We've got an integrator fitting out one customer's assembly hall, and they need a flat mecanum platform, the kind that drives in any direction. It will carry machine beds and press tools of up to 9,000 kg between stations where nothing can turn. A crane or forklift sets the load centrally on top, either spread or on four feet of at least 150 × 150 mm. One person walks alongside with a radio handset. If this site goes well we expect to build 20 a year.

The gaps between stations allow 3.0 m length and 1.6 m width. The loading surface can't be higher than 350 mm, and they need at least 1,600 × 1,200 mm of it. It should do 0.4 m/s forwards and sideways with the full load, and run 4 hours on a charge, moving about half the time. Their chargers are for 51.2 V batteries. The floor is dry sealed concrete with the joints ground flush, but it can be 5 mm out of plane under the machine. They want 5,000 hours of laden travel from the running gear, and worn treads changed on site without a pit. Their service hoist lifts 2 t and they use M24 eye bolts. There must be an emergency stop at every corner, with the electrics to IEC 60204-1.

We need to build it for under €60,000, parts and labour. We're a steel fabrication and machining shop, so keep in mind that our press brake folds 2 m at most. There's no money for casting patterns at this volume, only for the odd small mould or die.

---

## Nine tonnes under a 350 mm deck

With a budget of 1,200 kg for the machine, each corner bears (9,000 + 1,200) × 9.81 / 4 = 25 kN. One foot of a four-footed load presses with 22 kN. The low deck limits the wheels. Deck, wheel box top, suspension travel and clearances take 58 mm above the wheel, so even at 350 mm it can't exceed about 290 mm.

| Choice | Option | Verdict |
|---|---|---|
| Wheels per corner | Two of 290 mm | 12.5 kN per roller: load up by half, contact area by only about a third |
| | **Three of 250 mm** | 8.3 kN per roller, deck at 308 mm |
| Drives | One per wheel, twelve | No scrub in turns, but eight more motors, gearboxes and servo drives; loses on price |
| | **One per corner** | Three wheels on one axle |
| Motor position | In line with the axle | Gearbox and motor need about 365 mm; 141 mm is free, 241 mm at the full 1.6 m width |
| | **Along the body** | Bevel gearbox, motor toward the middle |
| Uneven floor | Rigid frame | Treads give about 1 mm, so a 5 mm dip lifts a corner |
| | Rocking beam at one end | Crosses the space of gearboxes and motors, and doesn't level three wheels |
| | **Four sprung, rocking modules** | Corners and rows both share the load |

## Rollers that can be changed from the rim

Eight rollers at 45° make a wheel. Each must touch the floor over 62 mm either side of its middle, so it is 128 mm long. It is 56 mm across, with a polyurethane tread of 70 Shore D, 10.75 mm thick at the middle. The steel core tapers to leave over 3 mm at the ends.

Two full-complement needle bearings carry each roller. The worst is estimated to take 10.8 kN, against a static rating of 44 kN. The roller axle lies in open slots of the side discs, so once a wheel has been pulled off, any one roller comes out after two screws are undone.

## An axle with three overhung wheels

The wheels' load acts 497 mm from the centre line. At the front bearing's shoulder the moment is 25 kN × 205 mm = 5.1 kN m, or 87 MPa on 84.4 mm diameter. The estimated notch factor of 2.1 leaves a safety of about 1.7 for endless life in quenched and tempered 42CrMo4. The 80 mm wheel seat meets its collar in a 4.5 mm fillet, where 25 kN × 186 mm = 4.7 kN m gives 93 MPa; the safety there and at the first keyway is still to be worked out. Taper roller bearings 33017 and 33112 have an estimated life of about 9,000 hours at full load and speed.

## Letting three wheels share one load

Each module slides 20 mm on two pillars and rocks 1.5° either way on spherical bearings. Two coil springs preload it with 2.4 kN. Two polyurethane buffers close to the middle wheel's line take the payload, and the body settles by about 12 mm.

A corner's rate is about 2.3 kN/mm. A floor 5 mm out of plane therefore moves 2.3 × 5 / 4 = 2.9 kN between corners, or 12%.

## Drive, brake and energy

I assume a rolling resistance of 4%, or 4 kN. In diagonal travel only two corners drive, which is the worst case.

| At one axle | N m |
|---|---|
| Needed straight / diagonally | 125 / 177 |
| Drive, rated / peak | 270 / 540 |
| Gearbox, rated / peak | 400 / 800 |
| Motor brake, 8 N m × 75 | 600 |

The motor's 3,000 rpm through 75:1 gives 40 rpm, or 0.52 m/s. Diagonally that falls to 0.37 m/s.

Moving takes 4 kN × 0.52 m/s / 0.75 = 2.8 kW. At half duty, with 0.2 kW for controls, the mean is 1.6 kW. Two 51.2 V, 100 Ah batteries hold 10.2 kWh, or about 6 hours.

## A frame 200 mm high

Two 200 × 100 × 5 tubes run along the body. With the whole payload over their middle, each sees 22.1 kN × 1,055 mm = 23 kN m, or about 200 MPa at the cable holes. If bulkhead and end plate share a corner's load equally, the bulkhead reaches about 230 MPa above its motor arch. That share has yet to be calculated; above about three quarters the bulkhead would yield, and must be made thicker.

The 10 mm deck is worst with a foot midway between the rails. Taken as freely supported over 380 mm, it sees about 260 MPa against a yield of 355.

The side recesses for controls and charging leave no room for an edge beam. A 70 × 25 flat runs behind each instead: 22.1 kN × 540 / 8 = 1.5 kN m, or 204 MPa with rigid ends. Freely supported it would be 409 MPa, over yield, and the outriggers' 5 mm walls do give. Their hold must be calculated, or the flat made 30 mm thick, which gives 284 MPa even then but needs the key switch and screen set a few millimetres lower. The end hoods lie 3 mm below the deck, so a load on the deck doesn't touch them.

## Materials and processes for 20 a year

| Pieces | Material | Process and what it asks |
|---|---|---|
| Rails, outriggers, centre member, sills, bearers | S355 | Sawn stock sections, square ends, welded |
| Bulkheads, end plates, horns, box tops, pads, tabs | S355 | Laser-cut; threads cut after welding where position matters |
| Deck | S355 | Laser-cut, countersunk |
| Hoods, skins; recesses | S235; DC01 | Laser-cut, folded; longest fold 1,810 mm |
| Battery tray; side trays | S235; 5052 | Laser-cut, the battery tray also folded; the aluminium cools the servo drives |
| Module plates, yoke arms | C45 | Flame-cut, then milled or ground where they seat |
| Bearing housings, end caps; axles | C45; 42CrMo4 | Turned; bearing seats ground |
| Pillars, roller axles; pillar feet | 16MnCr5; S355 | Turned, hardened, ground; laser-cut |
| Hubs; side discs | 6061; 7075 | Turned; discs pocketed on a tilted fixture, so no casting pattern |
| Roller cores; treads | C45; polyurethane | Turned; hot-cast in a small two-part mould |
| Lifting sockets; springs | S355; spring steel | Turned; coiled |
| Light channels; diffusers | 6063; acrylic | Profiles sawn to length |

Motors, gearboxes, bearings, seals, buffers, batteries and switchgear are bought.

## Stops and cables

A mushroom stop sits on each corner chamfer, inside the outline. The safety relay applies the brakes at once while the drives ramp down, and removes torque half a second later: stop category 1.

Power and signals cross the frame through lined holes at different heights, with the centre member as their duct. Each motor's leads have a free length for the suspension.

## Assembly and service

The frame is welded, then machined where modules and covers locate. Complete modules go in from below, and long foot screws draw up the spring preload. The two side trays are fitted out on the bench. Recesses, skins, hoods and deck follow.

To reach the wheels, the hoods are unscrewed from below and slide out 70 mm. Each skin then drops off its hooks once four screws are undone from below. The deck lifts off by four M12 threads.

## Check against the brief

| Target | Verdict |
|---|---|
| 9,000 kg | Rails and deck stay below yield by calculation, bulkheads at an equal share and bearers with rigid ends, both still to be confirmed; the whole frame to be proof-loaded, treads to be tested |
| 3.0 × 1.6 m, deck 350 mm | Met: 2.6 × 1.4 m, 308 mm empty |
| Surface 1,600 × 1,200 mm | Met: 1,800 × 1,400 mm |
| Floor 5 mm out of plane | Met by calculation |
| 0.4 m/s forwards and sideways | Geared for 0.52 m/s; to be tested with the full load, above all sideways |
| 4 hours, 51.2 V | Voltage met; about 6 hours calculated, to be tested with the real rolling resistance |
| 5,000 hours | Axle bearings about 9,000 by estimate; the axle's safety at the wheel seat to be worked out; gearboxes, roller bearings and treads to be tested |
| Treads changed without a pit | Met: with the platform raised on stands, the wheels pull off sideways and rollers are changed one by one |
| 2 t hoist, M24 | Sockets met, reached with the hoods lifted off; about 1,400 kg by estimate, within the hoist's 2 t but over the 1,200 kg budget, which adds 2% to each corner's load |
| One person, radio handset | Safety receiver with an aerial on each side; the handset isn't in the model yet and must be chosen to match |
| Corner stops, IEC 60204-1 | Four fitted; stopping and the electrics' conformity to be tested |
| Folds under 2 m | Met: 1,810 mm |
| €60,000 | Not costed; four drives, stock sections and no castings serve it, but parts and labour must be priced before release |

The treads are the weak spot. Their mean pressure is an estimated 18 to 25 MPa, high for wheels this size. They need a drum test; if they fail, the wheels must grow, for which the deck can rise by 42 mm. A load shouldn't stay parked on them for days: we must ask the buyer whether it would, and if so it needs supports of its own. In a turn on the spot the inner and outer wheels scrub by 124 / 1,552 = 8%, which the drum test must include. Floor steps must stay under 1 mm, which the buyer has to confirm for the ground joints. These points come from the low deck and the four drives, and remain open.

design.py (build123d, millimetres) builds the pieces and their assembly, and ends with product, the parts list, where each made piece names the folder of its shop programs. Its other words: bodies: what moves as one, the first standing still; joins: how the copies of a body hold; joints: a tree, each at 0 in the pose drawn; stops: copies that meet at the end of a range; loops: pins that close a linkage; couples: gears, screws, belts and cables; rolls: how it runs on the floor; springs: their two ends; cables: drawn only; order: each copy with the way it comes from, and how far; show: about six seconds of the product at work; along: threaded on before the wire is fixed; bends: pressed aside as the other moves; carries: the load of its use; yearly: how many are made in a year; spec: the ratings, loads, sizes and flows of such a product; drives: what moves each axis; tools: tool points with their payload. Part 1 of 4:

FILE: design.py
"""Low-deck mecanum platform for 9,000 kg: a welded frame on four sprung drive modules, each with three wheels."""
import math

from build123d import *


# ---------------------------------------------------------------- body
LENGTH, WIDTH, HEIGHT = 2600, 1400, 305
CLEARANCE = 95  # floor to skins
CORNER = 80  # leg of the corner chamfers
DECK_L, DECK_T = 1800, 10
DECK_SCREW_CENTRE, DECK_SCREW_R, DECK_SCREW_ANGLES = (695, 556), 48, (0, 53, 106)
DECK_LIFT, DECK_LIFT_M = (520, 450), 12  # threads for eye bolts, shut by flush plugs
DECK_GAP, DECK_SEAL = 3, (1790, 8, 4.5)  # between deck and skin
SEAM = 1  # gap between covers
SEAM_UPPER, SEAM_LOWER, SEAM_STEP = 1210, 1186, 200  # stepped seam between hood and skin
HOOD_T, HOOD_R, HOOD_FLANGE, HOOD_LIP = 4, 5, 46, 16
HOOD_SCREWS = (-440, -190, 190, 440)
HOOD_PULL = 70  # how far a hood slides out before its ribs meet the end plate
TONGUE_FROM, TONGUE_DEPTH, HAND_SLOT, HAND_SLOT_AT = 290, 86, (110, 28), (375, 64)  # grips in the bottom flange
SKIN_T, SKIN_R, SKIN_FLANGE, SKIN_FLANGE_L = 3, 3, 60, 1810
RECESS_W, RECESS_H, RECESS_Z, RECESS_DEPTH, RECESS_CORNER = 480, 176, 198, 75, 10
RECESS_T, RECESS_R, RECESS_FLANGE = 2, 2, 28
RECESS_STUD = (256, 55)
LIGHT_L, LIGHT_H, LIGHT_Z = 1040, 18, 150
LIGHT_STUDS = [(x, y) for x in (-360, 360) for y in (-25, 25)]
CHANNEL_L, CHANNEL_W, CHANNEL_DEPTH, CHANNEL_T = 1060, 68, 12, 2
DIFFUSER_FLANGE, DIFFUSER_T = 26, 2
STRIP, STRIP_X, STRIP_Y = (370, 20, 3), 1089, (200, 594)  # glide strips that the hood slides on
RIB_AT, RIB_H, RIB_NOSE, RIB_PLAY = 150, 20, 25, 0.5  # ribs under the hood
STOP_Z, STOP_HEAD, STOP_RISE, STOP_TRAVEL = 201, 50, 36, 5
PANEL_HOLE = 22.3  # IEC 60947-5-1
STUD_HOLE, COVER_HOLE, COVER_SLOT = 8, 9, 15  # round M6, with room to set a cover on the welded frame

# places on the recess's back wall, from its middle
SCREEN_AT, SCREEN, SCREEN_CUT, DISPLAY = (33, -4), (206, 160, 15), (192, 138), (155, 88)
LAMP_AT, LAMP_D = (-37, 61), 5  # on the screen's bezel
RESET_AT, START_AT, KEY_AT = (-127, 37), (-127, -45), (183, 53)
GAUGE_AT, GAUGE, GAUGE_CUT = (183, -37), (56, 96, 8), (45, 80)
ISOLATOR_AT, CHARGE_AT, RELEASE_AT, SERVICE_HOLE = (35, 5), (-120, 0), (150, 0), 52  # far side
AERIAL_AT, AERIAL_HOLE = (-205, 45), 12.5  # in both recesses

# ---------------------------------------------------------------- frame
FRAME_Z, FRAME_H, FRAME_Y = CLEARANCE + SKIN_T, 200, 691
FRAME_TOP = FRAME_Z + FRAME_H
TUBE_W, TUBE_WALL = 100, 5  # EN 10219 200 x 100 x 5
SILL_W, SILL_H, SILL_WALL = 40, 80, 4  # EN 10219 80 x 40 x 4
BEARER_W, BEARER_H, BEARER_Y = 70, 25, 585  # EN 10058 flat, behind each recess
PLATE_T, TOP_T, PAD_T = 20, 15, 12
RAIL_Y, OUTRIGGER_X = 240, 320
RAIL_IN, RAIL_OUT = RAIL_Y - TUBE_W / 2, RAIL_Y + TUBE_W / 2
AXLE_X, WHEEL_D = 1055, 250
AXLE_Z = WHEEL_D / 2
BOX_L = 402  # inside a wheel box
BULKHEAD_X, END_X = AXLE_X - BOX_L / 2 - PLATE_T, AXLE_X + BOX_L / 2  # their faces toward the middle
MOTOR_ARCH, HORN_ARCH, HORN_LIFT = (320, 128), 156, 23
TOP_IN, TOP_CORNER = 180, 50
PAD = (204, 161)
SOCKET_D, SOCKET_COLLAR, SOCKET_L, SOCKET_AT = 40, 50, 36, (110, 645)
TAB, RECESS_TAB = (40, 70, 6), (40, 160, 4)
SKIN_TABS = [(-1185, 228), (-430, 178), (430, 178), (1185, 228)]  # middle of their lower edges
HOOK_T, HOOK_W, HOOK_REACH, HOOK_PLAY = 3, 15, 12, 0.3
SKIN_SCREW_Y, TRAY_SCREW_Y = 660, 622
CONDUIT_HOLE, SMALL_CONDUIT_HOLE = 40, 25  # EN 61386 sizes
CONDUIT_PLAY, CONDUIT_WALL, CONDUIT_PROUD = 0.2, 2, 3
POWER_Z, SIGNAL_Z, BATTERY_Z = 255, 195, 140  # heights at which cables cross the frame
LANE_Y, MOTOR_HOLE_X, BATTERY_HOLE_X, END_HOLE_Y = 340, 610, 95, 120
RAIL_HOLES = [(0, POWER_Z), (0, SIGNAL_Z)] + [(s * x, z) for s in (-1, 1) for x, z in ((BATTERY_HOLE_X, BATTERY_Z), (MOTOR_HOLE_X, POWER_Z))]
RAIL_TAP_OFFSET, BATTERY_TRAY_SCREWS, SIDE_TRAY_SCREWS = 22, (-500, -150, 150, 500), (-720, -200, 200, 720)
BATTERY_TRAY, BATTERY_TRAY_R, BATTERY_WALL = (1164, 472, 5), 5, (378, 199)  # inside its end walls; their width and height
SIDE_TRAY_Y, SIDE_TRAY_T = (244, 639), 5

# ---------------------------------------------------------------- wheel
# Laden, a roller carries 8.3 kN on average and 11.6 kN at most. The floor must be level within 6 mm across a corner's three wheels, with no step over 1 mm.
ROWS, ROW_W, OUTER_FACE = 3, 124, 683
ROLLERS, ROLLER_ANGLE, ROLLER_D, ROLLER_L = 8, 45, 56, 128  # long enough for each to hand over to the next
ROLLER_CIRCLE = (WHEEL_D - ROLLER_D) / 2
END_RELIEF = 0.35  # so much less a tread's thin end gives under load than its middle
CORE_D, CORE_END_D, CORE_MIDDLE = 34.5, 30, 62  # its middle is a knurled cylinder so long
PIN_D, PIN_MIDDLE_D, PIN_TAPER, PIN_END_D, PIN_M, PIN_TAP = 20, 24, 15, 18, 8, 14  # roller axle
NEEDLE_D, NEEDLE_L, NEEDLE_PLAY = 26, 20, 0.03  # HN2020, static rating 44 kN
LIP_W, LIP_SINK = 4, 1  # sealing ring G 20 x 26 x 4
THRUST_D, THRUST_T, END_PLAY = 32, 1.5, 0.4  # ISO 6525
SEAT = (ROLLER_L + END_PLAY) / 2 + THRUST_T  # from a roller's middle to the disc
CRADLE, WEB = 6, 5  # the open slot that the axle's end lies in, and the wall behind it
ROLLER_POCKETS, POCKET_CHAMFER, SCREW_POCKET = ((59, 44), (51, SEAT)), 8, 18  # width, and how far along the roller
DISC_D, DISC_IN, DISC_BORE, BOSS_D, BOSS_H = 240, 35, 88, 160, 1
DISC_SCREWS, DISC_PCD, DISC_SINK, DISC_SINK_D = 8, 104, 8.5, 14
HUB_D, HUB_L, HUB_BORE = 122, 76, 80
HUB_KEY, HUB_KEY_DEPTH, HUB_KEYWAY = (12, 8, 63), 5, 3.3  # DIN 6885, sized for the torque and low enough for the discs to pass over it
WHEEL_TURN = {1: -14, -1: -2}
WHEEL_AT = [OUTER_FACE - ROW_W * (row + 0.5) for row in reversed(range(ROWS))]

# ---------------------------------------------------------------- drive module, measured from the centre line
FRONT_BEARING, FRONT_AT = (85, 130, 36, 29.5), 258  # 33017: bore, outside, width, cup width
REAR_BEARING, REAR_AT = (60, 100, 30, 23), 191  # 33112
SEAL_D, SEAL_W = 100, 12
LOCKNUT_D, LOCKNUT_W, LOCKNUT_SLOT = 80, 11, (7, 3)  # KM12, M60 x 2
TAB_WASHER_T, TAB_SLOT = 1.5, (8, 3.5, 28)  # MB12, and the axle's slot for its inner tab: width, depth, length
HOUSING_REAR, HOUSING_SEAT, HOUSING_FRONT = 141, 267, 307
BARREL_D, NOSE_D, FLANGE_D, FLANGE_T, FLANGE_FLATS = 140, 150, 196, 20, 156
HOUSING_PCD, HOUSING_ANGLES = 172, (-50, 0, 50, 130, 180, 230)
DRIVE_D, DRIVE_END, DRIVE_KEY, DRIVE_KEY_DEPTH, DRIVE_KEY_AT = 40, 40, (12, 8, 80), 5, 90  # DIN 6885
INNER_FACE, HUB_OUT = WHEEL_AT[0] - ROW_W / 2, WHEEL_AT[-1] + HUB_L / 2  # the wheels are clamped between these
SEAT_FILLET = 4.5  # from the wheels' seat to the collar; it lies within the mouth of the disc's bore
CAP_T, CAP_SINK = 23, 13
GEARBOX, GEARBOX_PCD, GEARBOX_SINK, GEARBOX_INPUT, RATIO = 130, 120, 11, 180, 75
GEARBOX_AT = HOUSING_REAR - GEARBOX / 2
MOTOR_FLANGE, MOTOR_SPIGOT, MOTOR_PCD, MOTOR_SHAFT = 130, 110, 145, (22, 57)
STATOR_L, BRAKE_L, ENCODER_L = 140, 55, 40
YOKE_T, YOKE_H = 39.5, 160
# The module rocks on two pivots that slide on the pillars. Empty or laden, what it bears then comes down over its middle wheel, and all three share it.
PILLAR_X, PILLAR_AT, BUFFER_AT = 165, 565, 492
TRAVEL, LADEN, ROCK = 20, 12, 1.5  # empty it stands on the droop stops
FOOT_T, FOOT_IN, FOOT_OUT = 15, 100, 40  # it reaches so far either side of the pillar
FOOT_W, FOOT_AT, FOOT_Z = FOOT_IN + FOOT_OUT, PILLAR_AT + (FOOT_OUT - FOOT_IN) / 2, FRAME_Z + FOOT_T
FOOT_SCREWS, FOOT_TAP, FOOT_DOWELS, FOOT_DOWEL_D, FOOT_NOTCH = (-48, 48), 38, (-22, 22), 8, FOOT_W + 6
ARM_W, ARM_H, ARM_ROOT, ARM_NOSE, NOSE_L = 60, 40, 110, 38, 11
ARM_GAP, NOSE_GAP = (round(reach * math.tan(math.radians(ROCK)), 1) for reach in (FOOT_IN, ARM_NOSE))  # over the foot, which ends the rocking of a lifted module
ARM_Z = FOOT_Z + ARM_GAP
ARM_TOP = ARM_Z + ARM_H
ARM_SCREWS, ARM_DOWELS = [(x, ARM_ROOT / 2 + y) for x in (-17, 17) for y in (-41, 0, 41)], [(0, ARM_ROOT / 2 + y) for y in (-20, 20)]  # M12 at 110 N m
PILLAR_D, PILLAR_STOP_D, SPIGOT_D, SPIGOT_L, PILLAR_M, PILLAR_TAP = 25, 44, 20, (14, 7), 12, 26
PILLAR_PLAY, SPIGOT_PLAY, PILLAR_FLOAT = 0.15, 0.02, 1  # in the bush, in the reamed holes, and over the foot
BUSH_D, BUSH_L, BUSH_FLANGE, BUSH_OVERSIZE = 30, 25, (35, 2.5), 0.05  # ISO 2795
PIVOT_D, PIVOT_BALL, PIVOT_INNER, PIVOT_OUTER, PIVOT_RELIEF = 47, 40.7, 22, 18, 38  # GE30, ISO 12240-1
PIVOT_Z = FOOT_Z + BUSH_FLANGE[1] + PIVOT_INNER / 2
SPRING_D, SPRING_WIRE, SPRING_COILS, SPRING_FREE = 62, 8, 4.5, 148  # 59 N/mm: two press with 2.4 kN, and an empty corner weighs 2.2
SPRING_L = FRAME_TOP - TOP_T - ARM_TOP
BUFFER_D, BUFFER_H = 63, 125  # ISO 10069
FOOT_REACH = (BOX_L + PLATE_T) / 2 - PILLAR_X
END_W = 2 * (PILLAR_AT + FOOT_OUT)

# ---------------------------------------------------------------- electrics
PLUG_L, MAIN_D = 12, 14  # the main cable is 50 mm2
UP, DOWN = (0, 0, 1), (0, 0, -1)
# a unit is its case and its plugs; a plug is the mouth, the way it faces, and its cable's diameter
UNIT_FOOT, BATTERY_FOOT, RAIL_FOOT = 3, 4, 1  # thickness under the screws
BATTERY, BATTERY_X = (420, 350, 180), 350
BATTERY_HOLES = [(x, y) for x in (-220, 220) for y in (-140, 140)]
HANDLE_X, HANDLE_WELL, HANDLE_BAR = 150, (70, 130, 40), 12
BATTERY_PLUGS = {(name, s): ((x - BATTERY_X, s * 72, BATTERY_Z - FRAME_Z), (0, s, 0), d) for s in (-1, 1) for name, x, d in (("+", 86, 12), ("-", 104, 12), ("data", 126, 6))}
SERVO, SERVO_AT = (190, 130, 56), (600, 470)
SERVO_HOLES = [(x, y) for x in (-103, 103) for y in (-55, 55)]
SERVO_PLUGS = {name: ((x, 0, 68), UP, d) for name, x, d in (("-", 78, 8), ("+", 55, 8), ("signal", 20, 8), ("encoder", -15, 7), ("brake", -40, 6), ("motor", -70, 14))}
MOTOR_PLUGS = {name: ((0, 82, z), (0, 1, 0), d) for name, z, d in (("motor", -70, 14), ("brake", -165, 6), ("encoder", -213, 7))}
FUSE_BOX, FUSE_BOX_AT = (240, 60, 55), (0, 385)
FUSE_BOX_PLUGS = {**{(name, s): ((s * x, -42, BATTERY_Z - FRAME_Z), (0, -1, 0), 12) for s in (-1, 1) for name, x in (("+", 86), ("-", 104))},
                  "+": ((-20, 0, 67), UP, MAIN_D), "-": ((60, 0, 67), UP, MAIN_D), "charge": ((105, 10, 67), UP, 12), "aux": ((-70, 0, 67), UP, 5)}
DISTRIBUTOR, DISTRIBUTOR_AT = (200, 70, 55), (130, 485)
DISTRIBUTOR_PLUGS = {**{(name, m): ((x + step, -20, 67), UP, 8) for m, x in enumerate((-5, -45, -85, 55)) for name, step in (("+", 0), ("-", 18))},
                     **{(name, "chopper"): ((x, 18, 67), UP, 8) for name, x in (("+", 66), ("-", 84))},
                     "+": ((-40, 18, 67), UP, MAIN_D), "-": ((30, 18, 67), UP, MAIN_D), "precharge": ((-85, 18, 67), UP, 5)}
CHOPPER, CHOPPER_AT = (200, 60, 50), (130, 570)
CHOPPER_PLUGS = {name: ((x, 0, 62), UP, 8) for name, x in (("+", 66), ("-", 84))}
CONTACTOR_D, CONTACTOR_H, CONTACTOR_AT = 58, 60, [(-205, 500), (-205, 375)]
CONTACTOR_PLUGS = {"in": ((0, 16, 72), UP, MAIN_D), "out": ((0, -16, 72), UP, MAIN_D), "coil": ((19, 0, 72), UP, 4)}
PRECHARGE, PRECHARGE_AT = (90, 50, 40), (-85, 470)
PRECHARGE_PLUGS = {"+": ((-30, 12, 52), UP, 5), "-": ((0, -12, 52), UP, 5), "out": ((30, 12, 52), UP, 5), "aux": ((-30, -12, 52), UP, 6), "coil": ((30, -12, 52), UP, 4), "ready": ((-15, -12, 52), UP, 4)}
SOUNDER_D, SOUNDER_H, SOUNDER_AT = 56, 40, (210, 395)
SOUNDER_PLUGS = {"in": ((0, 0, 52), UP, 4)}
JUNCTION = (110, 50, 30)
JUNCTION_Z = 230
JUNCTION_PLUGS = {"trunk": ((0, 12, 42), UP, 8), -1: ((-36, 12, 42), UP, 5), 1: ((36, 12, 42), UP, 5), "light": ((36, -12, 42), UP, 4)}
DIN_AT, DIN_L, DIN_SCREWS = (-112, -440), 300, (-140, 140)  # EN 60715 35 x 7.5
DIN_H, DIN_DEPTH = 66, 90
DIN_UNITS = {  # middle along the rail, width, plugs
    "Converter": (-103, 54, {"in": ((0, 30, 78), UP, 6), "out": ((0, -30, 78), UP, 6), "enable": ((-16, -30, 78), UP, 4)}),
    "Radio receiver": (-52, 44, {"bus": ((0, 10, 78), UP, 6), -1: ((0, -30, 78), UP, 3), 1: ((0, 32, 78), UP, 3)}),
    "Controller": (17, 90, {"board": ((20, 0, 78), UP, 7), "screen": ((10, -30, 78), UP, 6), "start": ((-30, -30, 78), UP, 5), "gauge": ((32, -30, 78), UP, 4), -1: ((-15, 30, 78), UP, 6), 1: ((25, 30, 78), UP, 6),
                            "stop": ((-15, 14, 78), UP, 4)}),
    "Safety relay": (89, 50, {"board": ((12, -8, 78), UP, 7), "reset": ((0, -32, 78), UP, 5), "contactor": ((-15, 32, 78), UP, 4), "precharge": ((15, 32, 78), UP, 4), "stop": ((-15, 14, 78), UP, 4)})}
BOARD, BOARD_AT, STANDOFF, HEADER_H = (200, 110, 1.6), (155, -440), 10, 8
BOARD_HOLES = [(x, y) for x in (-95, 0, 95) for y in (-50, 50)]
BOARD_PLUGS = {("drive", 1): (-69, 38), ("drive", 2): (-23, 38), ("drive", 3): (23, 38), ("drive", 0): (69, 38), ("end", -1): (-78, 10), ("end", 1): (78, 10), "charger": (-44, 10), "release": (42, 10),
               "safety": (-70, -14), "controller": (-72, -38), "radio": (-28, -38), "supply": (20, -38), "screen": (48, -38), "sounder": (74, -38)}

PITCH = {3: 0.5, 4: 0.7, 5: 0.8, 6: 1, 8: 1.25, 10: 1.5, 12: 1.75, 16: 2, 24: 3}
TAP_DRILL = {3: 2.5, 4: 3.3, 5: 4.2, 6: 5, 8: 6.8, 10: 8.5, 12: 10.2, 16: 14, 24: 21}
CLEAR_HOLE = {5: 5.5, 6: 6.6, 8: 9, 10: 11, 12: 13.5, 16: 17.5}
CSK_D = {10: 22.4, 12: 26.9}  # heads of ISO 10642
LEAD_IN = 0.5
SLIP, REGISTER, GROUND, PRESS = 0.12, 0.04, 0.015, 0.03  # play of a pilot, of a wheel's register and of an h6 seat; interference of a bearing's seat
EDGE_TAP = 2  # thread depth in the edges of the frame's plates, in diameters
SMALL_UNDERCUT, LARGE_UNDERCUT = (2.5, 0.3, 0.8), (4, 0.3, 1.6)  # DIN 509 E: width, depth, radius
BOTTOM, TOP = (Align.CENTER, Align.CENTER, Align.MIN), (Align.CENTER, Align.CENTER, Align.MAX)


# ---------------------------------------------------------------- features
def polar(radius, angle):
    return radius * math.cos(math.radians(angle)), radius * math.sin(math.radians(angle))


def mirrored(half):
    """An outline that is symmetric about X = 0, from its right half."""
    return [*half, *[(-x, y) for x, y in reversed(half)]]


def bore(d, depth):
    Cylinder(d / 2, depth, align=TOP, mode=Mode.SUBTRACT)


def tapped(m, depth):
    """A blind thread, drilled three pitches deeper."""
    bore(m, depth)
    bore(TAP_DRILL[m], depth + 3 * PITCH[m])


def lead_in(d):
    """The chamfer at the mouth of a hole."""
    Cone(d / 2, d / 2 + LEAD_IN, LEAD_IN, align=TOP, mode=Mode.SUBTRACT)


def countersunk(m, d, depth):
    bore(d, depth)
    Cone(d / 2, CSK_D[m] / 2, (CSK_D[m] - d) / 2, align=TOP, mode=Mode.SUBTRACT)


def section(points):
    """Half a round piece, as (radius, z); a third number rounds that corner."""
    with BuildSketch(Plane.XZ) as half:
        Polygon(*[point[:2] for point in points], align=None)
        for r, z, radius in (point for point in points if len(point) == 3):
            fillet(half.vertices().sort_by_distance((r, z, 0))[0], radius)
    return half.sketch


def undercut(r, z, way, size=SMALL_UNDERCUT):
    """The run-out of a ground seat that runs along way into a shoulder at z."""
    width, depth, radius = size
    return [(r, z - way * width), (r - depth, z - way * (width - depth / math.tan(math.radians(15)))), (r - depth, z, radius)]


def folded(line, thickness, radius, plane):
    """The section of a folded sheet: line is its middle, radius the inside of each bend."""
    with BuildSketch(plane) as strip:
        with BuildLine():
            FilletPolyline(*line, radius=radius + thickness / 2)
        trace(line_width=thickness)
    return strip.sketch


def plugs(table):
    """Keyed plugs on a unit's case."""
    for mouth, way, d in table.values():
        with Locations(Plane(mouth, z_dir=way)):
            Cylinder(d / 2 + 2.5, PLUG_L + 2, align=TOP)
            bore(d + 0.4, 5)


def ears(size):
    return [(s * (size[0] / 2 + 8), 0) for s in (-1, 1)]


# ---------------------------------------------------------------- frame
def tube_section(width, height, wall):
    with BuildSketch(Plane.YZ) as tube:
        RectangleRounded(width, height, 2 * wall)
        RectangleRounded(width - 2 * wall, height - 2 * wall, wall, mode=Mode.SUBTRACT)
    return tube.sketch


MID_Z = FRAME_Z + FRAME_H / 2
OUTRIGGER_L, SILL_L = FRAME_Y - RAIL_OUT, BULKHEAD_X - OUTRIGGER_X - TUBE_W / 2
RAIL_TAPS = [(x, -RAIL_TAP_OFFSET) for x in BATTERY_TRAY_SCREWS] + [(x, RAIL_TAP_OFFSET) for x in SIDE_TRAY_SCREWS]
OUTRIGGER_HOLES = [(LANE_Y - RAIL_OUT, z) for z in (POWER_Z, SIGNAL_Z)]
OUTRIGGER_TAPS = [(y - RAIL_OUT, 0) for y in (TRAY_SCREW_Y, SKIN_SCREW_Y)]
FOOT_TAPS = [(s * FOOT_AT + y, FOOT_T, 10, FOOT_TAP) for s in (-1, 1) for y in FOOT_SCREWS]  # across, height, thread, depth
BULKHEAD_TAPS = FOOT_TAPS + [(s * y, 0, 6, EDGE_TAP * 6) for s in (-1, 1) for y in (TRAY_SCREW_Y, SKIN_SCREW_Y)]
END_TAPS = FOOT_TAPS + [(y, 0, 8, EDGE_TAP * 8) for y in HOOD_SCREWS]
WALL_DOWELS, DOWEL_DEPTH = [s * FOOT_AT + y for s in (-1, 1) for y in FOOT_DOWELS], 17
BEARER_L = 2 * OUTRIGGER_X - TUBE_W
JUNCTION_TAPS = [(x, JUNCTION_Z - FRAME_Z) for x, _ in ears(JUNCTION)]
DECK_SCREWS = [(DECK_SCREW_CENTRE[0] + x, DECK_SCREW_CENTRE[1] + y) for x, y in (polar(DECK_SCREW_R, a) for a in DECK_SCREW_ANGLES)]
PAD_AT = (BULKHEAD_X - PAD[0] / 2, FRAME_Y - SILL_W - PAD[1] / 2)
PAD_TAPS = [(x - PAD_AT[0], y - PAD_AT[1]) for x, y in DECK_SCREWS]


def tube_holes(cable_holes, taps):
    with Locations(*[Plane((x, -TUBE_W / 2, z - MID_Z), z_dir=(0, -1, 0)) for x, z in cable_holes]):
        bore(CONDUIT_HOLE, TUBE_W)
    with Locations(*[Plane((x, y, -FRAME_H / 2), z_dir=DOWN) for x, y in taps]):
        bore(6, TUBE_WALL)


def make_main_rail():
    with BuildPart() as rail:
        extrude(tube_section(TUBE_W, FRAME_H, TUBE_WALL), amount=BULKHEAD_X, both=True)
        tube_holes(RAIL_HOLES, RAIL_TAPS)
    return rail.part


def make_outrigger():
    with BuildPart() as outrigger:
        extrude(tube_section(TUBE_W, FRAME_H, TUBE_WALL), amount=OUTRIGGER_L)
        tube_holes(OUTRIGGER_HOLES, OUTRIGGER_TAPS)
    return outrigger.part


def make_centre_member():
    """It is also the cable duct between the two side bays."""
    with BuildPart() as member:
        extrude(tube_section(TUBE_W, FRAME_H, TUBE_WALL), amount=RAIL_IN, both=True)
    return member.part


def make_sill():
    with BuildPart() as sill:
        extrude(tube_section(SILL_W, SILL_H, SILL_WALL), amount=SILL_L / 2, both=True)
    return sill.part


def make_deck_bearer():
    """It carries the deck's edge between two outriggers, above the backs of the panel's devices."""
    with BuildPart() as bearer:
        Box(BEARER_L, BEARER_W, BEARER_H)
    return bearer.part


def edge_holes(taps):
    for x, y, m, depth in taps:
        with Locations(Plane((x, y, PLATE_T / 2), z_dir=(0, -1, 0))):
            tapped(m, depth)
    with Locations(*[Plane((x, FOOT_T, PLATE_T / 2), z_dir=(0, -1, 0)) for x in WALL_DOWELS]):
        bore(FOOT_DOWEL_D - PRESS, DOWEL_DEPTH)


def foot_notches():
    with Locations((-FOOT_AT, 0), (FOOT_AT, 0)):
        RectangleRounded(FOOT_NOTCH, 2 * FOOT_T, 1, mode=Mode.SUBTRACT)


def make_bulkhead():
    """It shuts the drives' bays off from the wheel boxes."""
    with BuildPart() as plate:
        with BuildSketch():
            Rectangle(2 * FRAME_Y, FRAME_H, align=(Align.CENTER, Align.MIN))
            RectangleRounded(MOTOR_ARCH[0], 2 * MOTOR_ARCH[1], 15, mode=Mode.SUBTRACT)
            with Locations((0, POWER_Z - FRAME_Z)):
                Circle(SMALL_CONDUIT_HOLE / 2, mode=Mode.SUBTRACT)
            foot_notches()
        extrude(amount=PLATE_T)
        edge_holes(BULKHEAD_TAPS)
    return plate.part


def make_end_plate():
    with BuildPart() as plate:
        with BuildSketch():
            Rectangle(END_W, FRAME_H, align=(Align.CENTER, Align.MIN))
            with Locations(*[(s * END_HOLE_Y, POWER_Z - FRAME_Z) for s in (-1, 1)]):
                Circle(SMALL_CONDUIT_HOLE / 2, mode=Mode.SUBTRACT)
            with Locations((-390, 120), (390, 120)):
                SlotOverall(300, 100, mode=Mode.SUBTRACT)
            foot_notches()
            with Locations((0, 65)):
                SlotOverall(300, 60, mode=Mode.SUBTRACT)
        extrude(amount=PLATE_T)
        edge_holes(END_TAPS)
        with Locations(*[(x, y, PLATE_T) for x, y in JUNCTION_TAPS]):
            bore(5, PLATE_T)
    return plate.part


def make_horn():
    """The inner wall of a wheel box, arched over the bearing housing."""
    with BuildPart() as plate:
        with BuildSketch():
            Rectangle(BOX_L, FRAME_H - TOP_T, align=(Align.CENTER, Align.MIN))
            SlotCenterToCenter(2 * (AXLE_Z + HORN_LIFT - FRAME_Z), HORN_ARCH, rotation=90, mode=Mode.SUBTRACT)
        extrude(amount=PLATE_T)
    return plate.part


PILLAR_HOLES = [(s * PILLAR_X, PILLAR_AT) for s in (-1, 1)]


def make_wheel_box_top():
    half = BOX_L / 2
    with BuildPart() as plate:
        with BuildSketch():
            Polygon(*mirrored([(half, TOP_IN), (half, FRAME_Y - TOP_CORNER), (half - TOP_CORNER, FRAME_Y)]), align=None)
            with Locations((0, 415)):
                RectangleRounded(220, 330, 40, mode=Mode.SUBTRACT)
            with Locations(*[(s * SOCKET_AT[0], SOCKET_AT[1]) for s in (-1, 1)]):
                Circle(SOCKET_D / 2, mode=Mode.SUBTRACT)
        extrude(amount=TOP_T)
        with Locations(*[(x, y, TOP_T) for x, y in PILLAR_HOLES]):
            countersunk(PILLAR_M, SPIGOT_D, TOP_T)
        with Locations(*[Plane((x, y, 0), z_dir=DOWN) for x, y in PILLAR_HOLES]):
            lead_in(SPIGOT_D)
    return plate.part


def make_deck_pad():
    with BuildPart() as pad:
        with BuildSketch() as outline:
            Rectangle(*PAD)
            chamfer(outline.vertices().sort_by(Axis((0, 0, 0), (1, 1, 0)))[0], 100)
        extrude(amount=PAD_T)
        with Locations(*[(x, y, PAD_T) for x, y in PAD_TAPS]):
            bore(10, PAD_T)
    return pad.part


SOCKET_R = (SOCKET_D - 0.5) / 2
SOCKET_PROFILE = [(SOCKET_R - 1, 0), (SOCKET_R, -1), (SOCKET_R, -TOP_T), (SOCKET_COLLAR / 2, -TOP_T), (SOCKET_COLLAR / 2, -SOCKET_L)]


def make_lifting_socket():
    """With the hood off it takes an ISO 3266 M24 eye bolt, to lift the empty platform or to tow the laden one. The socket's collar bears under the plate."""
    with BuildPart() as socket:
        revolve(section([(0, 0), *SOCKET_PROFILE, (0, -SOCKET_L)]), axis=Axis.Z)
        bore(24, SOCKET_L)
    return socket.part


def make_skin_tab():
    """The skin lies against it, and hooks behind its lower edge."""
    with BuildPart() as tab:
        with BuildSketch():
            RectangleRounded(*TAB[:2], 4, align=(Align.CENTER, Align.MIN))
        extrude(amount=TAB[2])
    return tab.part


RECESS_TAB_EDGE = 11  # from the studs toward the recess


def make_recess_tab():
    """On an outrigger's end. Its slots let the recess be set to the skin's opening."""
    with BuildPart() as tab:
        with BuildSketch():
            with Locations((RECESS_TAB[0] / 2 - RECESS_TAB_EDGE, 0)):
                RectangleRounded(*RECESS_TAB[:2], 4)
            with Locations((0, -RECESS_STUD[1]), (0, RECESS_STUD[1])):
                SlotOverall(COVER_SLOT, COVER_HOLE, mode=Mode.SUBTRACT)
        extrude(amount=RECESS_TAB[2] / 2, both=True)
    return tab.part


def conduit(hole, wall):
    radius = (hole - CONDUIT_PLAY) / 2
    with BuildPart() as tube:
        Cylinder(radius, wall + 2 * CONDUIT_PROUD)
        Cylinder(radius - CONDUIT_WALL, wall + 2 * CONDUIT_PROUD, mode=Mode.SUBTRACT)
    return tube.part


def make_long_conduit():
    """Those that lead to the motors are stopped with sealing putty once the cables are in."""
    return conduit(CONDUIT_HOLE, TUBE_W)


def make_short_conduit():
    return conduit(SMALL_CONDUIT_HOLE, PLATE_T)


# ---------------------------------------------------------------- deck, covers and trays
QUARTERS = [(1, -1), (-1, -1), (-1, 1), (1, 1)]
DECK_HOLES = [(sx * x, sy * y) for sx, sy in QUARTERS for x, y in DECK_SCREWS]
DECK_TAPS = [(sx * DECK_LIFT[0], sy * DECK_LIFT[1]) for sx, sy in QUARTERS]


def make_centre_deck():
    """It is also the cover of batteries, drives and controls, and is lifted off by four ISO 3266 eye bolts."""
    with BuildPart() as deck:
        with BuildSketch():
            RectangleRounded(DECK_L, WIDTH, 2)
        extrude(amount=DECK_T)
        with Locations(*[(x, y, DECK_T) for x, y in DECK_HOLES]):
            countersunk(10, CLEAR_HOLE[10], DECK_T)
        with Locations(*[(x, y, DECK_T) for x, y in DECK_TAPS]):
            bore(DECK_LIFT_M, DECK_T)
    return deck.part


def make_deck_seal():
    """Closed-cell foam under the deck's edge; the skin's edge presses into it."""
    with BuildPart() as seal:
        Box(*DECK_SEAL, align=BOTTOM)
    return seal.part


HOOD_FACE = WIDTH / 2 - CORNER  # half the end face
HOOD_BEND = HOOD_R + HOOD_T
HOOD_FOLD = HOOD_FACE - 8  # half the length of the top and bottom folds
HOOD_WING = HOOD_FACE - HOOD_BEND * math.tan(math.radians(22.5))  # where the chamfers' folds begin
HOOD_LOW, HOOD_DEPTH = FRAME_Z - HOOD_T, (LENGTH - DECK_L) / 2 - 2 * SEAM
WING_TOP = HEIGHT - HOOD_T - 0.5
HOOD_SCREW_DEPTH = LENGTH / 2 - END_X - PLATE_T / 2
# half the hood's top and bottom flange, as (across, inward from the end face)
HOOD_TOP = [(HOOD_FACE + HOOD_BEND, HOOD_BEND), (WIDTH / 2, CORNER), (WIDTH / 2, HOOD_DEPTH)]
TONGUE_TO = FOOT_AT - FOOT_NOTCH / 2
HOOD_BOTTOM = [(HOOD_FOLD, HOOD_BEND), (HOOD_FOLD, HOOD_LIP), (TONGUE_TO, HOOD_LIP), (TONGUE_TO, TONGUE_DEPTH), (TONGUE_FROM, TONGUE_DEPTH), (TONGUE_FROM, HOOD_FLANGE)]


def make_end_hood():
    """End deck, end face and chamfers in one sheet. X is across, Y up from the floor, Z inward.

    It is a cover, and lies below the centre deck so that the load doesn't touch it. Two people slide it out by its hand slots and lift it off.
    """
    t = HOOD_T / 2
    knee = t * math.tan(math.radians(22.5))
    plan = [(WIDTH / 2 - t, LENGTH / 2 - SEAM_LOWER - SEAM), (WIDTH / 2 - t, CORNER + knee), (HOOD_FACE - knee, t)]
    with BuildPart() as hood:
        extrude(folded(mirrored(plan), HOOD_T, HOOD_R, Plane.XZ.offset(-HOOD_LOW)), amount=WING_TOP - HOOD_LOW, dir=(0, 1, 0))
        with Locations((0, SEAM_STEP - SEAM, LENGTH / 2 - SEAM_UPPER)):  # step of the seam
            Box(WIDTH, HEIGHT, CORNER, align=(Align.CENTER, Align.MIN, Align.MIN), mode=Mode.SUBTRACT)
        with Locations((0, HEIGHT, 0), (0, HOOD_LOW, 0)):  # reliefs at the ends of the long folds
            Box(2 * HOOD_WING, 2 * HOOD_BEND + 4, 2 * HOOD_BEND, mode=Mode.SUBTRACT)
        side = [(HOOD_LOW + t, HOOD_BEND + 1), (HOOD_LOW + t, t), (HEIGHT - t, t), (HEIGHT - t, HOOD_BEND + 1)]
        extrude(folded(side, HOOD_T, HOOD_R, Plane.YZ), amount=HOOD_FOLD, both=True)
        for outline, height in ((HOOD_TOP, HEIGHT), (HOOD_BOTTOM, FRAME_Z)):
            with BuildSketch(Plane.XZ.offset(-height)):
                Polygon(*mirrored(outline), align=None)
            extrude(amount=HOOD_T, dir=(0, -1, 0))
        with Locations((0, LIGHT_Z, 0)):
            Box(LIGHT_L, LIGHT_H, 2 * HOOD_T, mode=Mode.SUBTRACT)
        with Locations(*STOP_SEATS):
            bore(PANEL_HOLE, HOOD_T + 1)
        with Locations(*[Plane((x, HOOD_LOW, HOOD_SCREW_DEPTH), z_dir=(0, -1, 0)) for x in HOOD_SCREWS]):
            bore(CLEAR_HOLE[8], HOOD_T)
        with BuildSketch(Plane.XZ.offset(-FRAME_Z)), Locations(*mirrored([HAND_SLOT_AT])):
            SlotOverall(*HAND_SLOT)
        extrude(amount=HOOD_T, dir=(0, -1, 0), mode=Mode.SUBTRACT)
    return hood.part


def make_hood_rib():
    """Stiffens the end deck; its nose hooks under the centre deck, and its heel is the hood's stop. X is inward from the end face, Y up from the floor."""
    top, nose, knee, tip = HEIGHT - HOOD_T, FRAME_TOP - RIB_PLAY, HOOD_DEPTH - 3, (LENGTH - DECK_L) / 2 + RIB_NOSE
    heel = LENGTH / 2 - END_X + HOOD_PULL
    with BuildPart() as rib:
        with BuildSketch():
            Polygon((heel, top), (heel, top - RIB_H), (tip, top - RIB_H), (tip, nose - 4), (tip - 12, nose), (knee, nose), (knee, top), align=None)
        extrude(amount=HOOD_T)
    return rib.part


STOP_SEATS = [Plane((s * (HOOD_FACE + CORNER / 2), STOP_Z, CORNER / 2), x_dir=(-1, 0, -s), z_dir=(s, 0, -1)).location for s in (-1, 1)]
SKIN_BEND, SKIN_SLOT = SKIN_R + SKIN_T, 20
SKIN_SCREWS = [s * x for s in (-1, 1) for x in (OUTRIGGER_X, BULKHEAD_X + PLATE_T / 2)]
SKIN_OUTLINE = [(SKIN_FLANGE_L / 2 + SKIN_T, CLEARANCE + SKIN_BEND + 2), (SKIN_FLANGE_L / 2 + SKIN_T, CLEARANCE), (SEAM_LOWER, CLEARANCE), (SEAM_LOWER, SEAM_STEP),
                (SEAM_UPPER - SEAM, SEAM_STEP), (SEAM_UPPER - SEAM, HEIGHT - HOOD_T - SEAM), (DECK_L / 2 + SEAM, HEIGHT - HOOD_T - SEAM), (DECK_L / 2 + SEAM, FRAME_TOP - DECK_GAP)]


def make_side_skin():
    """X is along the body, Y up from the floor, Z inward.

    It carries no wiring. To reach a wheel, the hoods are slid out to their stops, and it drops off its hooks when its four screws are undone from below.
    """
    t = SKIN_T / 2
    with BuildPart() as skin:
        with BuildSketch():
            Polygon(*mirrored(SKIN_OUTLINE), align=None)
            with Locations((0, RECESS_Z)):
                RectangleRounded(RECESS_W, RECESS_H, RECESS_CORNER, mode=Mode.SUBTRACT)
        extrude(amount=SKIN_T)
        flange = [(CLEARANCE + SKIN_BEND + 3, t), (CLEARANCE + t, t), (CLEARANCE + t, SKIN_FLANGE)]
        extrude(folded(flange, SKIN_T, SKIN_R, Plane.YZ), amount=SKIN_FLANGE_L / 2, both=True)
        with BuildSketch(Plane.XZ.offset(-FRAME_Z)), Locations(*[(x, WIDTH / 2 - SKIN_SCREW_Y) for x in SKIN_SCREWS]):
            SlotOverall(SKIN_SLOT, COVER_HOLE)
        extrude(amount=SKIN_T, dir=(0, -1, 0), mode=Mode.SUBTRACT)
    return skin.part


def make_skin_hook():
    """It stands on edge on the skin. X is inward, Y up from the tab's lower edge."""
    throat, below = TAB[2] + HOOK_PLAY, 3
    with BuildPart() as hook:
        with BuildSketch():
            Polygon((0, -below), (0, -HOOK_W), (HOOK_W, -HOOK_W), (HOOK_W, HOOK_REACH), (throat + 3, HOOK_REACH), (throat, HOOK_REACH / 2), (throat, -below), align=None)
        extrude(amount=HOOK_T)
    return hook.part


RECESS_TALL = RECESS_DEPTH - SKIN_T + RECESS_T
RECESS_INSET = RECESS_R + 1  # the walls stop short of the corners
CONTROL_HOLES = {"round": [(RESET_AT, PANEL_HOLE), (START_AT, PANEL_HOLE), (KEY_AT, PANEL_HOLE), (AERIAL_AT, AERIAL_HOLE)], "square": [(SCREEN_AT, SCREEN_CUT), (GAUGE_AT, GAUGE_CUT)]}
SERVICE_HOLES = {"round": [(ISOLATOR_AT, SERVICE_HOLE), (CHARGE_AT, SERVICE_HOLE), (RELEASE_AT, PANEL_HOLE), (AERIAL_AT, AERIAL_HOLE)], "square": []}


def recess(holes):
    """A folded tray, open toward +Z, with a flange at each end. Its corners are filled with seam sealer."""
    t = RECESS_T / 2
    x, y = RECESS_W / 2 + t, RECESS_H / 2 + t
    with BuildPart() as tray:
        along = mirrored([(RECESS_W / 2 + RECESS_FLANGE, RECESS_TALL - t), (x, RECESS_TALL - t), (x, t)])
        extrude(folded(along, RECESS_T, RECESS_R, Plane.XZ), amount=RECESS_H / 2 - RECESS_INSET, both=True)
        extrude(folded(mirrored([(y, RECESS_TALL - 0.5), (y, t)]), RECESS_T, RECESS_R, Plane.YZ), amount=RECESS_W / 2 - RECESS_INSET, both=True)
        with BuildSketch():
            for at, d in holes["round"]:
                with Locations(at):
                    Circle(d / 2)
            for at, size in holes["square"]:
                with Locations(at):
                    Rectangle(*size)
        extrude(amount=RECESS_T, mode=Mode.SUBTRACT)
    return tray.part


def make_control_recess():
    return recess(CONTROL_HOLES)


def make_service_recess():
    return recess(SERVICE_HOLES)


# extruded sections, as (across, inward from the hood's inner face)
CHANNEL_SECTION = mirrored([(10, CHANNEL_DEPTH - CHANNEL_T), (10, DIFFUSER_T), (DIFFUSER_FLANGE / 2 + 0.3, DIFFUSER_T), (DIFFUSER_FLANGE / 2 + 0.3, 0), (CHANNEL_W / 2, 0), (CHANNEL_W / 2, CHANNEL_T),
                            (15.5, CHANNEL_T), (15.5, DIFFUSER_T + CHANNEL_T), (10 + CHANNEL_T, DIFFUSER_T + CHANNEL_T), (10 + CHANNEL_T, CHANNEL_DEPTH)])
DIFFUSER_SECTION = mirrored([(LIGHT_H / 2 - 0.3, -HOOD_T - 1), (LIGHT_H / 2 - 0.3, 0), (DIFFUSER_FLANGE / 2, 0), (DIFFUSER_FLANGE / 2, DIFFUSER_T)])
DIFFUSER_L = LIGHT_L - 2  # room to grow when warm


def make_light_channel():
    with BuildPart() as channel:
        with BuildSketch(Plane.YZ):
            Polygon(*CHANNEL_SECTION, align=None)
        extrude(amount=CHANNEL_L / 2, both=True)
        with Locations(*[(x, y, CHANNEL_T) for x, y in LIGHT_STUDS]):
            bore(STUD_HOLE, CHANNEL_T)
    return channel.part


def make_diffuser():
    with BuildPart() as diffuser:
        with BuildSketch(Plane.YZ):
            Polygon(*DIFFUSER_SECTION, align=None)
        extrude(amount=DIFFUSER_L / 2, both=True)
    return diffuser.part


def make_hood_strip():
    with BuildPart() as strip:
        Box(*STRIP, align=BOTTOM)
    return strip.part


def shifted(at, points):
    return [(at[0] + x, at[1] + y) for x, y in points]


ROUND_EARS = ears((CONTACTOR_D, 0))
BATTERY_TRAY_HOLES = [(x, s * (RAIL_Y - RAIL_TAP_OFFSET)) for s in (-1, 1) for x in BATTERY_TRAY_SCREWS]
BATTERY_TAPS = [p for s in (1, -1) for p in shifted((s * BATTERY_X, 0), BATTERY_HOLES)]
SIDE_TRAY_HOLES = [(x, RAIL_Y + RAIL_TAP_OFFSET) for x in SIDE_TRAY_SCREWS] + [(x, TRAY_SCREW_Y) for x in SKIN_SCREWS]
SERVO_TAPS = [p for sx, sy in QUARTERS for p in shifted((sx * SERVO_AT[0], sy * SERVO_AT[1]), SERVO_HOLES)]
POWER_TAPS = [*shifted(FUSE_BOX_AT, ears(FUSE_BOX)), *shifted(DISTRIBUTOR_AT, ears(DISTRIBUTOR)), *shifted(PRECHARGE_AT, ears(PRECHARGE)), *shifted(CHOPPER_AT, ears(CHOPPER)),
              *[p for at in (*CONTACTOR_AT, SOUNDER_AT) for p in shifted(at, ROUND_EARS)]]
DIN_TAPS = shifted(DIN_AT, [(x, 0) for x in DIN_SCREWS])
# tapped holes of each side tray, by thread
TRAY_TAPS = {1: {5: [p for p in SERVO_TAPS if p[1] > 0] + POWER_TAPS},
             -1: {5: [p for p in SERVO_TAPS if p[1] < 0] + DIN_TAPS, 3: shifted(BOARD_AT, BOARD_HOLES)}}


BATTERY_FLOOR = BATTERY_TRAY[0] - 2 * (BATTERY_TRAY_R + 2)  # its sides stop short of the bends


def make_battery_tray():
    """Its ends are folded up between the rails, and shut the batteries off from the motors' bays."""
    long, wide, thick = BATTERY_TRAY
    wall = (long + thick) / 2
    with BuildPart() as tray:
        with BuildSketch():
            Rectangle(BATTERY_FLOOR, wide)
        extrude(amount=thick)
        extrude(folded(mirrored([(wall, thick + BATTERY_WALL[1]), (wall, thick / 2)]), thick, BATTERY_TRAY_R, Plane.XZ), amount=BATTERY_WALL[0] / 2, both=True)
        for points, d in ((BATTERY_TRAY_HOLES, COVER_HOLE), (BATTERY_TAPS, 6)):
            with Locations(*[(x, y, thick) for x, y in points]):
                bore(d, thick)
    return tray.part

def side_tray(side):
    """The floor of a side's three bays, and the cooling plate of its two servo drives."""
    inner, outer = SIDE_TRAY_Y
    end = BULKHEAD_X + PLATE_T + 2
    with BuildPart() as tray:
        with BuildSketch() as outline:
            with Locations((0, side * (inner + outer) / 2)):
                Rectangle(2 * end, outer - inner)
            with Locations((-end, side * FOOT_AT), (end, side * FOOT_AT)):
                Rectangle(2 * (end - BULKHEAD_X + SEAM), FOOT_NOTCH, mode=Mode.SUBTRACT)
            fillet(outline.vertices(), 5)
            with Locations(*[(x, side * y) for x, y in SIDE_TRAY_HOLES]):
                Circle(COVER_HOLE / 2, mode=Mode.SUBTRACT)
            for m, points in TRAY_TAPS[side].items():
                with Locations(*points):
                    Circle(m / 2, mode=Mode.SUBTRACT)
            if side > 0:
                with Locations(SOUNDER_AT), PolarLocations(12, 6):
                    Circle(3, mode=Mode.SUBTRACT)
        extrude(amount=SIDE_TRAY_T)
    return tray.part


def make_control_tray():
    return side_tray(-1)


def make_power_tray():
    return side_tray(1)


# ---------------------------------------------------------------- wheel
def barrel(turn):
    """(radius, place along the roller) that touches the floor when the wheel has turned so far: the rollers then sweep a true cylinder."""
    u, c = math.radians(turn), math.cos(math.radians(ROLLER_ANGLE))
    return math.hypot(1, c * math.tan(u)) * (WHEEL_D / 2 * math.cos(u) - ROLLER_CIRCLE), c * (ROLLER_CIRCLE * math.tan(u) + WHEEL_D / 2 * math.sin(u))


END_RADIUS, END_PLACE = barrel(180 / ROLLERS)
CROWN = ROLLER_D / 2 - END_RADIUS + END_RELIEF
BARREL_R = round((END_PLACE ** 2 + CROWN ** 2) / (2 * CROWN))  # the arc that follows that curve under load


def barrel_radius(z):
    return ROLLER_D / 2 - BARREL_R + math.sqrt(BARREL_R ** 2 - z ** 2)


def roller_place(k, hand):
    return Rot(0, 0, 360 / ROLLERS * k) * Pos(ROLLER_CIRCLE, 0, 0) * Rot(-hand * ROLLER_ANGLE, 0, 0)


DISC_HOLES = [polar(DISC_PCD / 2, 360 / DISC_SCREWS * (k + 0.5)) for k in range(DISC_SCREWS)]
DISC_OUT = ROW_W / 2
DISC_RECESS = [(HUB_D / 2 + 0.5, DISC_IN), (HUB_D / 2, DISC_IN + 0.5), (HUB_D / 2, HUB_L / 2), (DISC_BORE / 2, HUB_L / 2)]
DISC_MOUTH = [(DISC_BORE / 2 + 0.5, DISC_OUT), (DISC_BORE / 2, DISC_OUT - 0.5)]
DISC_BACK = [(DISC_D / 2 - 1, DISC_IN), (DISC_D / 2, DISC_IN + 1)]
DISC_FRONT = [(BOSS_D / 2, DISC_OUT), (BOSS_D / 2, DISC_OUT - BOSS_H), (DISC_D / 2 - 2, DISC_OUT - BOSS_H), (DISC_D / 2, DISC_OUT - BOSS_H - 2)]
DISC_SECTION = [*DISC_RECESS[::-1], *DISC_BACK, *DISC_FRONT[::-1], *DISC_MOUTH]


PIN_END = SEAT + CRADLE
PIN_HOLE = PIN_M + 0.4


def open_slot(width, floor):
    with BuildSketch(Plane.XY.offset(floor)) as slot:
        SlotCenterPoint((20, 0), (0, 0), width)
    return slot.sketch


def side_disc(hand):
    """Two of these, face to face and one roller apart, carry a wheel's rollers. The wheel's middle is at z = 0.

    A roller drops in from the rim with its axle, whose ends the floor presses into the round ends of their slots.
    """
    with BuildPart() as pocket:  # about a roller's axis, and open toward the rim
        for width, floor in ROLLER_POCKETS:
            extrude(open_slot(width, floor), amount=-floor)
        chamfer(pocket.edges().group_by(Axis.Z)[-1], POCKET_CHAMFER)
        extrude(open_slot(PIN_END_D, PIN_END), amount=-CRADLE)
        Cylinder(PIN_HOLE / 2, PIN_END + WEB, align=BOTTOM)
        extrude(open_slot(SCREW_POCKET, PIN_END + WEB), amount=ROLLER_D / 2)
    with BuildPart() as disc:
        revolve(section(DISC_SECTION), axis=Axis.Z)
        with Locations(*[(x, y, DISC_OUT) for x, y in DISC_HOLES]):
            bore(CLEAR_HOLE[8], DISC_OUT)
            bore(DISC_SINK_D, DISC_SINK)
        with Locations(*[roller_place(k, hand) for k in range(ROLLERS)]):
            add(pocket.part, mode=Mode.SUBTRACT)
    return disc.part


def make_left_disc():
    return side_disc(-1)


def make_right_disc():
    return side_disc(1)


HUB_FIT, HUB_TAP, HUB_CHAMFER, HUB_SLOT = HUB_D - REGISTER, 18, 2, HUB_KEY[0] + 0.04


def make_hub():
    with BuildPart() as hub:
        Cylinder(HUB_FIT / 2, HUB_L)
        chamfer(hub.edges().filter_by(GeomType.CIRCLE), HUB_CHAMFER)
        Cylinder(HUB_BORE / 2, HUB_L, mode=Mode.SUBTRACT)
        chamfer(hub.edges(Select.LAST).filter_by(GeomType.CIRCLE), LEAD_IN)  # small, because the end cap bears round it
        Box(HUB_BORE / 2 + HUB_KEYWAY, HUB_SLOT, HUB_L, align=(Align.MIN, Align.CENTER, Align.CENTER), mode=Mode.SUBTRACT)
        with Locations(*[Plane((x, y, s * HUB_L / 2), z_dir=(0, 0, s)) for x, y in DISC_HOLES for s in (-1, 1)]):
            tapped(8, HUB_TAP)
    return hub.part


NEEDLE_SEAT, NEEDLE_OVERSIZE, NEEDLE_AT = NEEDLE_D - 0.02, 0.02, ROLLER_L / 2 - LIP_SINK - LIP_W - NEEDLE_L  # N6, for a drawn cup in steel
CORE_MOUTH = [(NEEDLE_SEAT / 2 + 0.3, ROLLER_L / 2), (NEEDLE_SEAT / 2, ROLLER_L / 2 - LEAD_IN)]
CORE_BARREL = [(CORE_END_D / 2, ROLLER_L / 2), (CORE_D / 2, CORE_MIDDLE / 2), (CORE_D / 2, -CORE_MIDDLE / 2), (CORE_END_D / 2, -ROLLER_L / 2)]


def make_roller_core():
    """Its barrel is knurled, blasted and primed to hold the tread. One bore takes both bearings and their seals; the end faces run on the thrust washers."""
    with BuildPart() as core:
        with BuildSketch(Plane.XZ):
            Polygon(*CORE_MOUTH, *[(r, -z) for r, z in reversed(CORE_MOUTH)], *CORE_BARREL[::-1], align=None)
        revolve(axis=Axis.Z)
    return core.part


def make_roller_tread():
    """Hot-cast polyurethane of 70 Shore D, which gives 0.9 mm at rated load. Its ends lean, so that it leaves the mould."""
    end = ROLLER_L / 2 - 0.8
    upper, lower = (barrel_radius(end), end), (barrel_radius(end), -end)
    with BuildPart() as tread:
        with BuildSketch(Plane.XZ) as half:
            with BuildLine():
                ThreePointArc(lower, (ROLLER_D / 2, 0), upper)
                Polyline(upper, *CORE_BARREL, lower)
            make_face()
            chamfer(half.vertices().group_by(Axis.X)[-1], 0.6)
        revolve(axis=Axis.Z)
    return tread.part


PIN_R, PIN_END_R, PIN_SHOULDER, PIN_RUN_OUT = (PIN_D - 0.01) / 2, (PIN_END_D - REGISTER) / 2, ROLLER_L / 2, NEEDLE_AT - 1  # the raceway is h6
PIN_MIDDLE = PIN_RUN_OUT - (PIN_MIDDLE_D - PIN_D) / 2 / math.tan(math.radians(PIN_TAPER))
PIN_PROFILE = [(PIN_END_R - LEAD_IN, PIN_END), (PIN_END_R, PIN_END - LEAD_IN), (PIN_END_R, PIN_SHOULDER), (PIN_R - 0.3, PIN_SHOULDER), (PIN_R, PIN_SHOULDER - 0.8),
               (PIN_R, PIN_RUN_OUT), (PIN_MIDDLE_D / 2, PIN_MIDDLE)]


def make_roller_axle():
    """Needles and seals run on its hardened raceways; its thick middle keeps them from leaning, and the grinding runs out on a taper, which is no notch. A screw at 20 N m holds each end."""
    half = [(0, PIN_END), *PIN_PROFILE]
    with BuildPart() as axle:
        revolve(section([*half, *[(r, -z) for r, z in reversed(half)]]), axis=Axis.Z)
        with Locations(*[Plane((0, 0, s * PIN_END), z_dir=(0, 0, s)) for s in (-1, 1)]):
            tapped(PIN_M, PIN_TAP)
    return axle.part


def make_needle_bearing():
    """Its seal's lip points outward, and the room between a roller's two seals is packed with grease for life."""
    needles, lip, outer = (PIN_D + NEEDLE_PLAY) / 2, PIN_D / 2, (NEEDLE_D + NEEDLE_OVERSIZE) / 2
    with BuildPart() as bearing:
        revolve(section([(needles, 0), (outer - 0.6, 0), (outer, 0.6), (outer, NEEDLE_L + LIP_W), (lip + 1.8, NEEDLE_L + LIP_W), (lip, NEEDLE_L + LIP_W - 1.5),
                         (lip + 1, NEEDLE_L), (needles, NEEDLE_L)]), axis=Axis.Z)
    return bearing.part


def ring(inside, outside, height):
    with BuildPart() as part:
        Cylinder(outside / 2, height, align=BOTTOM)
        Cylinder(inside / 2, height, align=BOTTOM, mode=Mode.SUBTRACT)
    return part.part


def make_thrust_washer():
    """Retaining compound keeps it captive on the axle and stops it turning: its steel back bears on the disc, and the core slides on its lining."""
    return ring(PIN_END_D + 0.1, THRUST_D, THRUST_T)


# ---------------------------------------------------------------- drive module
COLLAR_AT, LOCKNUT_AT = FRONT_AT + FRONT_BEARING[2], REAR_AT - REAR_BEARING[2]
AXLE_END, AXLE_TAP, THREAD_FROM = HUB_OUT - 1, 36, LOCKNUT_AT - TAB_WASHER_T - LOCKNUT_W - 2.5
SEAT_R, DRIVE_R, CAP_R = (HUB_BORE - GROUND) / 2, (DRIVE_D - GROUND) / 2, (DISC_BORE - 0.2) / 2
FRONT_R, REAR_R, THREAD_R = (FRONT_BEARING[0] + PRESS) / 2, (REAR_BEARING[0] + PRESS) / 2, REAR_BEARING[0] / 2  # two seats, and M60 x 2
AXLE_INNER = [(DRIVE_R - 1, DRIVE_END), (DRIVE_R, DRIVE_END + 1), *undercut(DRIVE_R, THREAD_FROM, 1), (THREAD_R - 1.5, THREAD_FROM), (THREAD_R, THREAD_FROM + 1.5), (THREAD_R, LOCKNUT_AT + 2), (REAR_R, LOCKNUT_AT + 3), (REAR_R, REAR_AT + 2), (REAR_R + 1, REAR_AT + 3),
              (FRONT_R, FRONT_AT - 6), *undercut(FRONT_R, COLLAR_AT, 1, LARGE_UNDERCUT), (SEAL_D / 2 - 1, COLLAR_AT), (SEAL_D / 2, COLLAR_AT + 2)]
AXLE_OUTER = [(SEAL_D / 2, HOUSING_FRONT), (SEAL_D / 2 - 2, INNER_FACE),  # the seal slides on from this side
              (SEAT_R, INNER_FACE, SEAT_FILLET), (SEAT_R, AXLE_END - 1), (SEAT_R - 1, AXLE_END)]
AXLE_RELIEF = (LOCKNUT_AT + 1, 4, THREAD_R - 1.5)  # from, width, radius: the end of the M60 x 2 thread
AXLE_KEYS = [(DRIVE_KEY, DRIVE_D / 2 - DRIVE_KEY_DEPTH, DRIVE_KEY_AT)] + [(HUB_KEY, HUB_BORE / 2 - HUB_KEY_DEPTH, at) for at in WHEEL_AT]
AXLE_SLOTS = [*AXLE_KEYS, (TAB_SLOT, THREAD_R - TAB_SLOT[1], THREAD_FROM + TAB_SLOT[2] / 2 - TAB_SLOT[0])]


def key_place(floor, at):
    return Plane((floor, 0, at), x_dir=UP, z_dir=(1, 0, 0))


def make_wheel_axle():
    """42CrMo4 as sold, quenched and tempered to 30 HRC. The inner wheel's disc bears on the collar, which the seat meets in a ground fillet with no undercut."""
    with BuildPart() as axle:
        revolve(section([(0, DRIVE_END), *AXLE_INNER, *AXLE_OUTER, (0, AXLE_END)]), axis=Axis.Z)
        start, width, radius = AXLE_RELIEF
        revolve(section([(radius, start), (REAR_R + 1, start), (REAR_R + 1, start + width), (radius, start + width)]), axis=Axis.Z, mode=Mode.SUBTRACT)
        for (width, height, long), floor, at in AXLE_SLOTS:
            with BuildSketch(key_place(floor, at)):
                SlotOverall(long, width)
            extrude(amount=height + 1, mode=Mode.SUBTRACT)
        with Locations((0, 0, AXLE_END)):
            tapped(16, AXLE_TAP)
    return axle.part


CAP_RIM = [(CAP_R - 1, CAP_T), (CAP_R, CAP_T - 1), (CAP_R, LEAD_IN), (CAP_R - LEAD_IN, 0)]
CAP_BORE = [(13, CAP_T), (13, CAP_T - CAP_SINK), (CLEAR_HOLE[16] / 2, CAP_T - CAP_SINK), (CLEAR_HOLE[16] / 2, 0)]


def make_end_cap():
    with BuildPart() as cap:
        revolve(section([*CAP_RIM, *CAP_BORE[::-1]]), axis=Axis.Z)
    return cap.part


PILOT_R, YOKE_IN = (BARREL_D - SLIP) / 2, HOUSING_SEAT - YOKE_T
HOUSING_OUT_REAR = [(PILOT_R - 2, HOUSING_REAR), (PILOT_R - 1, HOUSING_REAR + 1), (PILOT_R - 1, YOKE_IN - 3), (PILOT_R, YOKE_IN - 1), (PILOT_R, HOUSING_SEAT), (FLANGE_D / 2 - 1, HOUSING_SEAT), (FLANGE_D / 2, HOUSING_SEAT + 1)]
HOUSING_OUT_FRONT = [(FLANGE_D / 2, HOUSING_SEAT + FLANGE_T - 1), (FLANGE_D / 2 - 1, HOUSING_SEAT + FLANGE_T), (NOSE_D / 2, HOUSING_SEAT + FLANGE_T), (NOSE_D / 2, HOUSING_FRONT - 1), (NOSE_D / 2 - 1, HOUSING_FRONT)]
FRONT_SEAT, REAR_SEAT, HOUSING_WAIST = (FRONT_BEARING[1] - PRESS) / 2, (REAR_BEARING[1] - PRESS) / 2, REAR_BEARING[1] / 2 - 5.5
HOUSING_IN_FRONT = [(FRONT_SEAT + 1, HOUSING_FRONT), (FRONT_SEAT, HOUSING_FRONT - 2), (FRONT_SEAT, FRONT_AT), (FRONT_SEAT - 6, FRONT_AT), (FRONT_SEAT - 6, FRONT_AT - 8), (HOUSING_WAIST, FRONT_AT - 35)]
